Laboratories and furnace builders measure temperature inside vacuum chambers with type K thermocouples. The sensors wear out and are changed by hand inside. The instruments stay outside, on plug-in cables. These users need a two-circuit type K thermocouple feedthrough with a male 1/2 NPT thread. It must carry both signals through the chamber wall without leaking, without shorting, and without letting the wall's temperature disturb the reading.

The fitter seals the thread with PTFE tape, puts the unit in from outside and tightens it with an ordinary inch spanner, up to three turns past hand-tight. Before fitting, the bare unit is baked clean.

The maker builds small vacuum components. Units are assembled by hand in jigs, and the volume repays only small press tools.

| Need | Target or limit |
|---|---|
| Yearly volume | 3,000 |
| Port | 1/2-14 NPT, ASME B1.20.1 |
| Signal | type K, ASTM E230; at most 2.2 K added error with 100 K between inner and outer connections |
| Outside connection | two miniature flat-pin sockets (ASTM E1684), both plugged in at once, each 8 mm thick; pins 0.8 mm thick, 2.4 mm (+) and 3.2 mm (−) wide, 7.9 mm between centres, 12 mm entry |
| Plugging force | 20 N per socket |
| Inside connection | the user's own M2 screw and nut for each sensor wire, 40 to 100 mm beyond the thread's end; the two screws of a circuit at least 25 mm apart along the leads |
| Pressure | 1 bar outside, 1e-6 mbar inside |
| Helium leakage, thread excluded | below 1e-9 mbar l/s |
| Insulation | 1 GΩ at 500 V, every conductor to housing |
| Wall temperature, fitted | −100 to 230 °C, sockets removed when hot |
| Bake, bare | 450 °C |
| Room outside, without sockets | 32 mm circle, 80 mm from the port's face |

**Design reasoning**

**Four wires through a hot steel wall**

The signal rules come first. Type K gives about 41 µV/K. If I pass copper pins through the wall, the circuit misses whatever temperature difference lies between the pins' ends, so 100 K there reads as a 100 K error. Each leg therefore has to be one alloy from the inner screw to the outer blade: Chromel for positive, Alumel for negative, both certified to ASTM E230. I make each leg as an unbroken 1.3 mm wire with a blade spot welded outside and a screw tab inside.

Next is the seal. Potting the wires in epoxy is the cheap way, but it will not survive a 450 °C bake, and it outgasses. I choose alumina insulators brazed to metal.

One ceramic disc with four holes would save pieces. It would have to be about 18 mm across. Stainless shrinks about 9 ppm/K more than alumina, so over 850 K of cooling from the braze the misfit is 18 × 9e-6 × 850 = 0.14 mm. For a 4.5 mm tube it is 0.034 mm. I take four small insulators, each sealed by itself.

**Keeping the steel's squeeze off the ceramic**

Even 0.034 mm is too much to put straight on a brittle joint. So each insulator sits in a thin Kovar sleeve, 0.325 mm in the wall, brazed to the steel cap at its outer end and to the ceramic at its inner end. Between the two joints lie 2 mm of free sleeve. A squeeze on a thin tube dies away as e^(−1.285·L/√(r·t)); with L = 2, r = 2.06 and t = 0.325 mm, about 4% arrives. The ceramic is ground to a 3.1 mm waist there, 0.35 mm clear of the sleeve, so that filler cannot bridge the gap and stiffen it.

At the inner end a Kovar seal cap closes the ceramic and grips the wire in a collar 1.8 mm long. Between sleeve and seal cap 2.3 mm of ceramic stay bare. Sleeves and seal caps are turned from bar, because the 0.05 mm braze fits must run true, and nickel plated to keep silver out of the Kovar. The insulators are dry pressed and fired, then ground on shank and waist and metallised for the braze.

**The housing**

The four insulators stand on a 7.9 mm square: the socket pins set the distance within a circuit, and I use the same between circuits. The sleeve flanges need a flat cap face 16.6 mm across, so with its drawn shoulders the cap is 24.5 mm wide. That is more than the hexagon: a 1/2 NPT thread is 21.34 mm outside, and 7/8 inch bar, 22.2 mm, just covers it. A spanner must then come from the side, so a neck holds the rim 21.7 mm clear of the hexagon.

Turning body and neck in one would mean bar over 27.5 mm thick and a milled hexagon. I split them. The body is turned from hexagon bar, and the neck is a 0.8 mm wall brazed 4.5 mm deep into it. Spanner torque stays in the solid body. Flaring 19 mm tube for the neck's lip would stretch its edge by 44%, so the neck is turned from thick tube. The cap is drawn from 0.8 mm sheet, and its holes are drilled and reamed afterwards. All three are stainless 304. Lip and rim are equally thin and are edge-welded at 27.5 mm diameter, away from the brazes.

Air pressure on the cap gives 0.75 × 0.1 × (11.45/0.8)² = 15 MPa in a solid clamped disc. The holes leave 3.4 mm of every 7.9 mm, so call it 36 MPa. Plugging both sockets adds 40 N to the air's 41 N. It acts on a ring 5.6 mm from the axis, which bends the disc about 1.5 times as hard per newton, so I reckon with 36 × (1 + 1.5 × 40/41) = 89 MPa. Annealed 304 yields at about 200 MPa cold.

**The thread squeezes its own contents**

Hand-tight engagement is 8.13 mm. Three turns add 5.44 mm, and I allow one turn for gauge tolerance, which makes 8.5 turns, 15.4 mm. The hexagon starts at 18.5 mm and stays off the port's face.

A lead pushed sideways would touch the thread's mouth, so an alumina spacer sits there, with a 1.7 mm hole for each wire and a 6 mm hole for pumping down the neck. But three turns on a 1:16 taper can close the nose by 3 × 1.814/16 = 0.34 mm, and the wall around the spacer's seat is only 0.9 mm. I give the spacer 0.6 mm of play on the diameter: 0.34 mm for closure, 0.15 mm for 1% firing scatter and 0.1 mm to spare. Three lugs staked from the mouth's edge hold it with 0.2 mm of end play and never press on it.

**Blades and leads**

The blades are 19.5 mm long, with 7 mm lapped on the wire and 12.5 mm free for the socket. They lie on the outer sides of their wires, which sets the two rows 10 mm apart and leaves 2 mm between sockets whose slots are central. The second circuit is the first turned half a turn. Each blade stands 0.05 mm off its insulator, so the wire can shrink in the cold without pinching the ceramic.

Each blade takes 10 N. That shears the wire's braze at 10/(π × 1.3 × 1.8) = 1.4 MPa. The blade's middle lies 1.05 mm off the wire's axis, so the wire carries 10.5 N·mm, or 49 MPa of bending, plus 7.5 MPa of direct stress. Soft nickel alloy should bear that.

From end to end, the positive wire is 117 mm long and the negative 150 mm. The difference shows polarity and keeps the screws apart. Blades and tabs are stamped from 0.8 mm strip of their own leg's alloy; at 6,000 a year of each, small dies suffice. The negative ones are notched. Apart from raw materials and braze filler, nothing is bought ready-made.

**Putting it together**

1. Stand the insulators on their heads on a graphite plate; add sleeves, cap and seal caps, each resting on what is below, then the wires, whose stand-out is set by blind holes in the plate. Braze in vacuum at about 870 °C. Braze neck to body in the same way.
2. Spot weld the blades in a spacing jig.
3. Pass the straight leads through neck and body; weld the rim in a copper chill ring.
4. Slide the spacer down the leads and stake it. It must go on before the tabs, which are 5 mm wide.
5. Fan out the leads, weld the tabs, test, clean and bag.

**Against the brief**

- Volume: met in the choice of processes; only small press and pressing tools are needed.
- Port: met, 1/2-14 NPT with 8.5 turns.
- Added error: to be tested on each alloy lot, 4.096 ± 0.09 mV from 0 to 100 °C, which is 2.2 K. The sample must first go through the braze and the 450 °C bake, because such heat shifts Chromel's output.
- Sockets: met by size, with 12.5 mm free and rows 10 mm apart; to be tried with real sockets.
- Plugging, 20 N: to be tested. A straight push stays within the stresses above, but the spot welds are untried and a skewed push can bend the wire until the bracket named below is added.
- Inside screws: met, about 48 and 80 mm beyond the thread, 32 mm apart. The M2 holes are 2.5 mm.
- 1 bar: met, about 36 MPa in the cap. Chamber pressure: to be tested; the taped thread will limit it.
- Helium leakage: to be tested on every unit.
- Insulation: to be tested. The smallest nominal gap is 1.1 mm, seal cap to neck. A lead pushed aside keeps only about 0.7 mm to the housing.
- −100 to 230 °C and the 450 °C bake: to be tested by thermal cycling. The materials suit the heat, and PTFE tape bears about 260 °C, but Kovar can change its structure below about −80 °C, so each lot needs a cold test.
- Room: met, 27.5 mm across and about 70 mm long, or 72 mm if the thread stops a turn early. The bracket still to be added must keep within the same room.

Weak spots remain. I estimate that 2 to 3 N across a blade's tip bends the soft wire, so socket cables need support. That stays open: the model has none yet, and before release it needs a bracket that guides the sockets and takes their side load. At 3 N the ceramic's waist sees only 3 × 27.9/2.76 = 30 MPa nominal, so the wire gives way before the seal. The fanned leads are wider than the port, so the fitter must bend them together to feed them through, then spread them again, clear of its wall and of each other. The nose stays closed after tightening, so refits must not pass three turns beyond the first hand-tight place. A cracked seal cannot be repaired; the unit is replaced.

design.py (build123d, millimetres) builds the pieces and their assembly, and ends with product, the parts list, where each made piece names the folder of its shop programs. Its other words: joins: how the copies of a body hold; order: each copy with the way it comes from, and how far; stands: false if it is held, hung or bolted down; mounted: what a wall, door or bench holds; set: formed after fitting; part_of: the larger machine; yearly: how many are made in a year; spec: the ratings, loads, sizes and flows of such a product.

FILE: design.py
"""Two-pair type K thermocouple vacuum feedthrough with a male 1/2 NPT thread."""
import math

from build123d import *


# Thread 1/2-14 NPT, ASME B1.20.1. Places along the axis count from its small end.
PIPE_D = 21.34
PITCH = 1.814
TAPER = 1 / 16
NOSE_PITCH_D = 19.26
THREAD_DEPTH = 0.8 * PITCH
NOSE_D = NOSE_PITCH_D + THREAD_DEPTH
ROOT_D = NOSE_PITCH_D - THREAD_DEPTH
TAPER_L = (PIPE_D - NOSE_D) / TAPER
ROOT_FLAT = 0.07
TURNS = 8.5  # at full depth
THREAD_L = TURNS * PITCH  # hand-tight at 8.13, three turns by spanner, one of gauge tolerance
RUN_OUT = 0.7 * PITCH  # the groove fades out at 45 degrees
NOSE_CHAMFER = 1.5

# Body
HEX_AF = 22.225  # 7/8 inch bar
HEX_AT = 18.5
HEX_L = 9.5
HEX_CHAMFER = 25  # degrees, toward the neck
HEX_BACK_CHAMFER = 10  # degrees, toward the thread
HEX_TURN = 12  # degrees from the blades: the round weld isn't indexed
HEX_END = HEX_AT + HEX_L
FOOT_D = 20.3  # the fine bead round the neck's foot
FOOT_L = 0.4
BODY_L = HEX_END + FOOT_L
BORE_D = 15
SOCKET_D = 19.1
SOCKET_L = 4.5
EDGE_BREAK = 0.1
BRAZE_GAP = 0.05  # on the diameter of every brazed fit

# Spacer, flush in the thread's mouth, so that a bent lead bears on ceramic
SEAT_D = 16
SPACER_PLAY = 0.6  # the seat closes as the taper is tightened, and must stay clear of the ceramic
SPACER_D = SEAT_D - SPACER_PLAY
SPACER_L = 3
SPACER_NOSE_L = 1.2
SPACER_HOLE_D = 1.7
SPACER_VENT_D = 6  # lets the neck pump down
STAKES = 3  # lugs pushed in from the mouth's edge, which stop short of the spacer's rim
STAKE_W = 1.5
STAKE_REACH = 0.6
STAKE_T = 0.4
STAKE_BITE = 0.4  # of the punch, into the wall
STAKE_DEPTH = STAKE_REACH * STAKE_T / STAKE_BITE
SPACER_NOSE_D = SPACER_D - 2 * STAKE_REACH

# Neck and cap, of one thickness and edge-welded rim to rim
WALL = 0.8
RIM_D = 27.5
RIM_AT = 50.5
RIM_BEND_R = 0.8
RIM_EDGE_R = 0.35
NECK_D = SOCKET_D - BRAZE_GAP
NECK_AT = BODY_L - SOCKET_L
NECK_L = RIM_AT - NECK_AT
CAP_D = 24.5
CAP_H = 7.7
CAP_R = 2  # inside the shoulder
CAP_HOLE_D = 4.5

# Ceramic-to-metal seals. A sleeve is brazed to the cap at its flange and to the ceramic at its inner end.
SEAL_BORE = 3.8  # of sleeve and seal cap
SEAL_D = CAP_HOLE_D - BRAZE_GAP
SEAL_WALL = (SEAL_D - SEAL_BORE) / 2
SLEEVE_PROUD = 1
SLEEVE_FLANGE_D = 5.4
SLEEVE_FLANGE_T = 0.3
SLEEVE_FREE = 2  # unbrazed wall between the two joints takes up the cap's expansion
SLEEVE_LAP = 1.4
WAIST_D = 3.1  # bare, and too far from the sleeve for filler to bridge
WAIST_L = SLEEVE_PROUD + WALL + SLEEVE_FREE
WAIST_R = 0.25
SLEEVE_L = WAIST_L + SLEEVE_LAP
HEAD_D = 4.5
HEAD_L = 4.5
HEAD_AT = RIM_AT + CAP_H + SLEEVE_PROUD
METALLISING = 0.015
SHANK_D = SEAL_BORE - BRAZE_GAP - 2 * METALLISING  # as ground
SHANK_L = 9  # bare between sleeve and seal cap
INSULATOR_BORE = 1.5
CERAMIC_CHAMFER = 0.2
SEAL_SKIRT = 1.5
COLLAR_D = 2
COLLAR_L = 1.8

# Blades: miniature flat-pin thermocouple connector, ASTM E1684
CENTRES = 7.9
STRIP = 0.8
PLUS_W = 2.4
MINUS_W = 3.2
BLADE_GAP = 0.05  # room for the wire to shrink when cold
BLADE_AT = HEAD_AT + HEAD_L + BLADE_GAP
BLADE_L = 19.5
BLADE_LAP = 7  # the rest is free for the socket
TIP_FLAT = 0.5
CORNER_R = 0.4
NOTCH_AT = 4  # from the tip
NOTCH_L = 2.2
NOTCH_DEPTH = 0.6
NOTCH_R = 1
SPOTS_AT = (1.2, 3.8)  # from the root: the dents that the welding electrode leaves
SPOT_D = 1.4
SPOT_DEPTH = 0.1
PLUS_BLADE = dict(length=BLADE_L, width=PLUS_W)
MINUS_BLADE = dict(length=BLADE_L, width=MINUS_W, notched=True)

# Screw tabs, for M2 or number 2 screws
EYE_L = 5.5
EYE_W = 5
EYE_HOLE_D = 2.5
PLUS_TAB = dict(length=17, width=PLUS_W, eye=True)
MINUS_TAB = dict(length=21.5, width=MINUS_W, notched=True, eye=True)

# Wires, from the blade on. They are fitted straight, leave the furnace soft, and are then fanned out.
# A bend: (straight before it, side about the wire, angle). Both pairs take the same bends
WIRE_D = 1.3
WIRE_CHAMFER = 0.2
COLLAR_BORE = WIRE_D + BRAZE_GAP
WIRE_AT = BLADE_AT + BLADE_LAP
BEND_R = 40
PLUS_L = 117
MINUS_L = 150
PLUS_BENDS = [(71, 115, 11), (8, 0, 11)]
MINUS_BENDS = [(84, 180, 11), (18, 180, 6)]

# Middle lines of the thin walls, from the axis outward
neck_r, cap_r = (NECK_D - WALL) / 2, (CAP_D - WALL) / 2
NECK_LINE = [(neck_r, 0), (neck_r, NECK_L - WALL / 2), (RIM_D / 2, NECK_L - WALL / 2)]
CAP_LINE = [(0, CAP_H - WALL / 2), (cap_r, CAP_H - WALL / 2), (cap_r, WALL / 2), (RIM_D / 2, WALL / 2)]


def thread_groove(z, length=PITCH, slope=TAPER / 2):
    """Up to one turn of the 60 degree groove from z on; its root rises by slope."""
    root_r = (ROOT_D + z * TAPER) / 2
    width = PITCH - ROOT_FLAT / 2
    top_r = root_r + (width - ROOT_FLAT) / 2 / math.tan(math.radians(30))
    with BuildPart(mode=Mode.PRIVATE) as groove:
        with BuildLine():
            Helix(PITCH * math.hypot(1, slope), length, root_r, center=(0, 0, z), cone_angle=math.degrees(math.atan(slope)))
        with BuildSketch(Plane.XZ):
            Polygon((root_r, z - ROOT_FLAT / 2), (top_r, z - width / 2), (top_r, z + width / 2), (root_r, z + ROOT_FLAT / 2), align=None)
        sweep(is_frenet=True)
    return groove.part


def make_body(staked=True):
    corner_r = HEX_AF / 2 / math.cos(math.radians(30)) + EDGE_BREAK
    front, back = ((corner_r - PIPE_D / 2) * math.tan(math.radians(a)) for a in (HEX_CHAMFER, HEX_BACK_CHAMFER))
    with BuildPart() as body:
        with BuildSketch(Plane.XZ):
            Polygon((0, 0), (NOSE_D / 2 - NOSE_CHAMFER, 0), ((NOSE_D + NOSE_CHAMFER * TAPER) / 2, NOSE_CHAMFER),
                    (PIPE_D / 2, TAPER_L), (PIPE_D / 2, HEX_AT), (corner_r, HEX_AT + back), (corner_r, HEX_END - front),
                    (PIPE_D / 2, HEX_END), (FOOT_D / 2, HEX_END), (FOOT_D / 2 - FOOT_L, BODY_L), (0, BODY_L), align=None)
        revolve(axis=Axis.Z)
        with BuildSketch():
            RegularPolygon(HEX_AF / 2, 6, major_radius=False)
        extrude(amount=BODY_L, mode=Mode.INTERSECT)
        with Locations((0, 0, BODY_L)):
            CounterBoreHole(BORE_D / 2, SOCKET_D / 2, SOCKET_L)
        with Locations(Rot(X=180)):
            Hole(SEAT_D / 2, SPACER_L)
        chamfer(body.faces().sort_by(Axis.Z)[0].inner_wires()[0].edge(), EDGE_BREAK)
        for turn in range(math.ceil(TURNS) + 1, 0, -1):
            add(thread_groove(THREAD_L - turn * PITCH), mode=Mode.SUBTRACT)
        add(thread_groove(THREAD_L, RUN_OUT, slope=1), mode=Mode.SUBTRACT)
        if staked:
            with BuildSketch(Plane.XY.offset(STAKE_DEPTH)):
                with PolarLocations(SEAT_D / 2, STAKES):
                    Rectangle(2 * STAKE_REACH, STAKE_W)
            extrude(amount=STAKE_T)
            with BuildSketch():
                with PolarLocations(SEAT_D / 2, STAKES):
                    Rectangle(2 * STAKE_BITE, STAKE_W)
            extrude(amount=STAKE_DEPTH, mode=Mode.SUBTRACT)
    return body.part


def thin_shell(middle, wall, radii):
    """A wall revolved about Z from its middle line of (r, z) corners, with an inside radius at each corner."""
    with BuildPart(mode=Mode.PRIVATE) as shell:
        with BuildSketch(Plane.XZ):
            with BuildLine():
                FilletPolyline(*middle, radius=[radius + wall / 2 for radius in radii])
            trace(line_width=wall)
        revolve(axis=Axis.Z)
    return shell.part


def rim_edges(shell):
    return shell.edges().filter_by(GeomType.CIRCLE).group_by(SortBy.RADIUS)[-1].sort_by(Axis.Z)


def make_neck():
    with BuildPart() as neck:
        add(thin_shell(NECK_LINE, WALL, [RIM_BEND_R]))
        fillet(rim_edges(neck)[0], RIM_EDGE_R)
    return neck.part


def make_cap():
    with BuildPart() as cap:
        add(thin_shell(CAP_LINE, WALL, [CAP_R, RIM_BEND_R]))
        fillet(rim_edges(cap)[-1], RIM_EDGE_R)
        with GridLocations(CENTRES, CENTRES, 2, 2):
            Hole(CAP_HOLE_D / 2)
    return cap.part


def make_sleeve():
    """Its flange lies on the cap's outside, and the insulator's head stands on its end."""
    with BuildPart() as sleeve:
        with BuildSketch():
            Circle(SEAL_D / 2)
        extrude(amount=-SLEEVE_L)
        with BuildSketch(Plane.XY.offset(-SLEEVE_PROUD)):
            Circle(SLEEVE_FLANGE_D / 2)
        extrude(amount=SLEEVE_FLANGE_T)
        Hole(SEAL_BORE / 2)
    return sleeve.part


def make_seal_cap():
    # a skirt over the insulator's inner end and a collar round the wire
    with BuildPart() as seal_cap:
        with BuildSketch(Plane.XY.offset(-SEAL_WALL)):
            Circle(SEAL_D / 2)
        extrude(amount=SEAL_WALL + SEAL_SKIRT)
        with BuildSketch():
            Circle(COLLAR_D / 2)
        extrude(amount=-COLLAR_L)
        with Locations((0, 0, SEAL_SKIRT)):
            CounterBoreHole(COLLAR_BORE / 2, SEAL_BORE / 2, SEAL_SKIRT)
    return seal_cap.part


def pressed_insulator(shank_d):
    with BuildPart() as blank:
        with BuildSketch():
            Circle(HEAD_D / 2)
        extrude(amount=HEAD_L)
        with BuildSketch():
            Circle(shank_d / 2)
        extrude(amount=-SHANK_L)
        rims = blank.edges().filter_by(GeomType.CIRCLE).sort_by(Axis.Z)
        chamfer([rims[0], rims[-1]], CERAMIC_CHAMFER)
        with Locations((0, 0, HEAD_L)):
            CounterSinkHole(INSULATOR_BORE / 2, INSULATOR_BORE / 2 + CERAMIC_CHAMFER, counter_sink_angle=90)
    return blank.part


def make_insulator():
    with BuildPart() as insulator:
        add(pressed_insulator(SHANK_D))
        with BuildSketch(Plane.XZ):
            with Locations((WAIST_D / 2, 0)):
                RectangleRounded(HEAD_D, WAIST_L, WAIST_R, align=(Align.MIN, Align.MAX))
        revolve(axis=Axis.Z, mode=Mode.SUBTRACT)
    return insulator.part


def make_spacer():
    with BuildPart() as spacer:
        with BuildSketch():
            Circle(SPACER_NOSE_D / 2)
        extrude(amount=SPACER_NOSE_L)
        with BuildSketch(Plane.XY.offset(SPACER_NOSE_L)):
            Circle(SPACER_D / 2)
        extrude(amount=SPACER_L - SPACER_NOSE_L)
        Hole(SPACER_VENT_D / 2)
        with GridLocations(CENTRES, CENTRES, 2, 2):
            Hole(SPACER_HOLE_D / 2)
    return spacer.part


def wire_path(length, bends):
    """The centre line of a wire that starts along +X, and the place of its far end."""
    here = Location()
    with BuildLine(mode=Mode.PRIVATE) as path:
        for straight, side, angle in bends:
            centre = here * Pos(straight, 0) * Rot(X=side) * Pos(0, BEND_R)
            arc = [centre * Rot(Z=a) * Pos(0, -BEND_R) * Rot(X=-side) for a in (0, angle / 2, angle)]
            Line(here.position, arc[0].position)
            ThreePointArc(*[place.position for place in arc])
            here = arc[-1]
        end = here * Pos(length - sum(edge.length for edge in path.edges()), 0)
        Line(here.position, end.position)
    return path.wire(), end


def make_wire(length, bends):
    path, _ = wire_path(length, bends)
    with BuildPart() as wire:
        with BuildSketch(Plane.YZ):
            Circle(WIRE_D / 2)
        sweep(path=path)
        chamfer(wire.faces().filter_by(GeomType.PLANE).edges(), WIRE_CHAMFER)
    return wire.part


def contact_corners(length, width, notched=False, eye=False):
    """(x, y, radius) round a strip from its root along +X. Notches mark the negative pole; a tab has an eye behind its root."""
    edge = width / 2
    side = [(-EYE_L, EYE_W / 2, CORNER_R), (0, EYE_W / 2, CORNER_R)] if eye else []
    side.append((0, edge, CORNER_R))
    if notched:
        x = length - NOTCH_AT
        side += [(x - NOTCH_L / 2, edge, CORNER_R), (x, edge - NOTCH_DEPTH, NOTCH_R), (x + NOTCH_L / 2, edge, NOTCH_R)]
    side.append((length, edge, edge - TIP_FLAT / 2))
    return [(x, -y, r) for x, y, r in side] + side[::-1]


def make_contact(length, width, notched=False, eye=False):
    corners = contact_corners(length, width, notched, eye)
    with BuildPart() as contact:
        with BuildSketch():
            with BuildLine():
                FilletPolyline(*[(x, y) for x, y, _ in corners], radius=[r for *_, r in corners], close=True)
            make_face()
        extrude(amount=STRIP)
        if eye:
            with Locations((-EYE_L / 2, 0, STRIP)):
                Hole(EYE_HOLE_D / 2)
    return contact.part


def make_blade(sizes):
    with BuildPart() as blade:
        add(make_contact(**sizes))
        with Locations(*[(x, 0, STRIP) for x in SPOTS_AT]):
            Hole(SPOT_D / 2, SPOT_DEPTH)
    return blade.part


def make_positive_wire():
    return make_wire(PLUS_L, PLUS_BENDS)


def make_negative_wire():
    return make_wire(MINUS_L, MINUS_BENDS)


def make_positive_blade():
    return make_blade(PLUS_BLADE)


def make_negative_blade():
    return make_blade(MINUS_BLADE)


def make_positive_tab():
    return make_contact(**PLUS_TAB)


def make_negative_tab():
    return make_contact(**MINUS_TAB)


def along(x):
    """Lays a round piece on the axis, x from the thread's small end."""
    return Pos(x, 0) * Rot(Y=90)


# The second pair is the first turned half a turn, so like poles stand diagonally.
AXIS = Pos(0, 0, RIM_D / 2)
PLUS = [AXIS * Rot(X=turn) * Pos(0, -CENTRES / 2, CENTRES / 2) for turn in (0, 180)]
MINUS = [place * Pos(0, CENTRES) for place in PLUS]

if __name__ == "__main__":
    sleeve, insulator, seal_cap = make_sleeve(), make_insulator(), make_seal_cap()
    wire_start = Pos(WIRE_AT, 0) * Rot(Z=180)
    blade_seat = Pos(BLADE_AT, 0, WIRE_D / 2)
    tab_seat = Pos(0, 0, WIRE_D / 2) * Rot(Z=180)
    plus_end = wire_start * wire_path(PLUS_L, PLUS_BENDS)[1]
    minus_end = wire_start * wire_path(MINUS_L, MINUS_BENDS)[1]
    assembly = Compound(children=[
        AXIS * Rot(X=-HEX_TURN) * along(0) * make_body(),  # Body-1
        AXIS * along(NECK_AT) * make_neck(),  # Neck-1
        AXIS * along(RIM_AT) * make_cap(),  # Cap-1
        AXIS * along(0) * make_spacer(),  # Spacer-1
        *[place * along(HEAD_AT) * sleeve for place in PLUS + MINUS],  # Sleeve
        *[place * along(HEAD_AT) * insulator for place in PLUS + MINUS],  # Insulator
        *[place * along(HEAD_AT - SHANK_L) * seal_cap for place in PLUS + MINUS],  # Seal cap
        *[place * wire_start * make_positive_wire() for place in PLUS],  # Positive wire
        *[place * wire_start * make_negative_wire() for place in MINUS],  # Negative wire
        *[place * blade_seat * make_positive_blade() for place in PLUS],  # Positive blade
        *[place * blade_seat * make_negative_blade() for place in MINUS],  # Negative blade
        *[place * plus_end * tab_seat * make_positive_tab() for place in PLUS],  # Positive tab
        *[place * minus_end * tab_seat * make_negative_tab() for place in MINUS],  # Negative tab
    ])

STAINLESS = "stainless steel 304"
SEAL_ALLOY = "nickel alloy Kovar"
ALUMINA = "ceramic Al2O3"
# Wire, blade and tab of a leg are all made of its "stock", the type K alloy; no other metal gives 41 microvolts a kelvin.
PLUS_ALLOY = {"stock": "Chromel (KP, Ni-10Cr), certified to ASTM E230", "material": "nichrome"}
MINUS_ALLOY = {"stock": "Alumel (KN, Ni-2Al-2Mn-1Si), certified to ASTM E230", "material": "nickel alloy 200"}
BARE = "stainless steel"

SLEEVES, INSULATORS, SEAL_CAPS = ([f"{name}-{n}" for n in (1, 2, 3, 4)] for name in ("Sleeve", "Insulator", "Seal cap"))
WIRES, BLADES, TABS = ([f"{pole} {name}-{n}" for pole in ("Positive", "Negative") for n in (1, 2)] for name in ("wire", "blade", "tab"))
AIR, VACUUM, ABOVE, BELOW = [1, 0, 0], [-1, 0, 0], [0, 0, 1], [0, 0, -1]

product = {
    "name": "Two-pair type K thermocouple feedthrough, 1/2 NPT",
    "yearly": 3000,
    "pieces": {
        "Body": {"folder": "body", "material": STAINLESS, "finish": "stainless steel", "set": True,
                 # tapered 1 in 16; d is the large end
                 "threads": [{"male": True, "d": PIPE_D, "pitch": PITCH, "from": [0, 0, 0], "to": [0, 0, THREAD_L]}]},
        "Neck": {"folder": "neck", "material": STAINLESS, "finish": "stainless steel"},
        "Cap": {"folder": "cap", "material": STAINLESS, "finish": "stainless steel"},
        "Sleeve": {"folder": "sleeve", "material": SEAL_ALLOY, "finish": "dark steel"},  # nickel plate darkened by the braze
        "Insulator": {"folder": "insulator", "material": ALUMINA, "finish": "white ceramic"},
        "Seal cap": {"folder": "seal_cap", "material": SEAL_ALLOY, "finish": "nickel"},
        "Spacer": {"folder": "spacer", "material": ALUMINA, "finish": "white ceramic"},
        "Positive wire": {"folder": "positive_wire", **PLUS_ALLOY, "finish": BARE, "set": True},
        "Negative wire": {"folder": "negative_wire", **MINUS_ALLOY, "finish": BARE, "set": True},
        "Positive blade": {"folder": "positive_blade", **PLUS_ALLOY, "finish": BARE},
        "Negative blade": {"folder": "negative_blade", **MINUS_ALLOY, "finish": BARE},
        "Positive tab": {"folder": "positive_tab", **PLUS_ALLOY, "finish": BARE},
        "Negative tab": {"folder": "negative_tab", **MINUS_ALLOY, "finish": BARE},
    },
    "joins": [
        # in vacuum, with silver-copper-palladium, which wets bare stainless and nickel-chromium. Each filler ring
        # lies on the vacuum side and fills its lap from there, so that no crevice stays; not drawn
        ["Neck-1", "Body-1", "braze"],
        *[[name, "Cap-1", "braze"] for name in SLEEVES],
        *[[*pair, "braze"] for pair in zip(INSULATORS, SLEEVES)],
        *[[*pair, "braze"] for pair in zip(SEAL_CAPS, INSULATORS)],
        *[[*pair, "braze"] for pair in zip(WIRES, SEAL_CAPS)],
        # spot welds; a jig sets the blades' centres and a shim their gap
        *[[*pair, "weld"] for pair in zip(BLADES, WIRES)],
        *[[*pair, "weld"] for pair in zip(TABS, WIRES)],
        # TIG all round, without filler; a copper chill ring centres rim on rim
        ["Cap-1", "Neck-1", "weld"],
    ],
    "order": [
        # brazed vacuum side up, each piece resting on one below. The insulators stand on their heads
        # on a graphite plate, whose blind holes set the wires' stand-out
        {"group": "seals", "steps": [
            {"put": INSULATORS},
            {"put": SLEEVES, "from": VACUUM, "travel": 15},
            {"put": ["Cap-1"], "from": VACUUM, "travel": 15},
            {"put": SEAL_CAPS, "from": VACUUM, "travel": 15},
            {"put": WIRES, "from": VACUUM, "travel": 30},
        ]},
        {"group": "housing", "steps": [
            {"put": ["Body-1"]},
            {"put": ["Neck-1"], "from": AIR, "travel": 15},
        ]},
        {"group": "header", "steps": [
            {"put": ["@seals"]},
            {"put": BLADES[0::2], "from": ABOVE, "travel": 15},
            {"put": BLADES[1::2], "from": BELOW, "travel": 15},
        ]},
        {"put": ["@housing"]},
        # the leads stay straight until the spacer is slid down them and staked in, and are bent before the tabs go on
        {"put": ["@header"], "from": AIR, "travel": MINUS_L},
        {"put": ["Spacer-1"], "from": VACUUM, "travel": MINUS_L},
        {"put": TABS[0::2], "from": ABOVE, "travel": 15},
        {"put": TABS[1::2], "from": BELOW, "travel": 15},
    ],
    "stands": False,
    "mounted": ["Body-1"],
    "part_of": "vacuum chamber",
    "spec": {
        "mates": [["Body-1", "NPT 1/2"], *[[blade, "miniature thermocouple socket"] for blade in BLADES]],
        "vacuum": ["Body-1", "Neck-1", "Cap-1", "Spacer-1", *SLEEVES, *INSULATORS, *SEAL_CAPS, *WIRES, *TABS],
        "mbar": 1e-6,
        "bar": 1,
        "bake_c": 450,  # bare; thread tape bears 260 and plastic sockets 200
        "range_c": [-100, 450],
        "grams": 65,
        # 20 N pushes on each socket; the atmosphere presses from outside, not from within
        "loads": [{"in": "Cap-1", "bar": 1}, {"in": "Neck-1", "bar": 1},
                  *[{"on": blade, "newtons": 10, "way": VACUUM} for blade in BLADES]],
    },
}
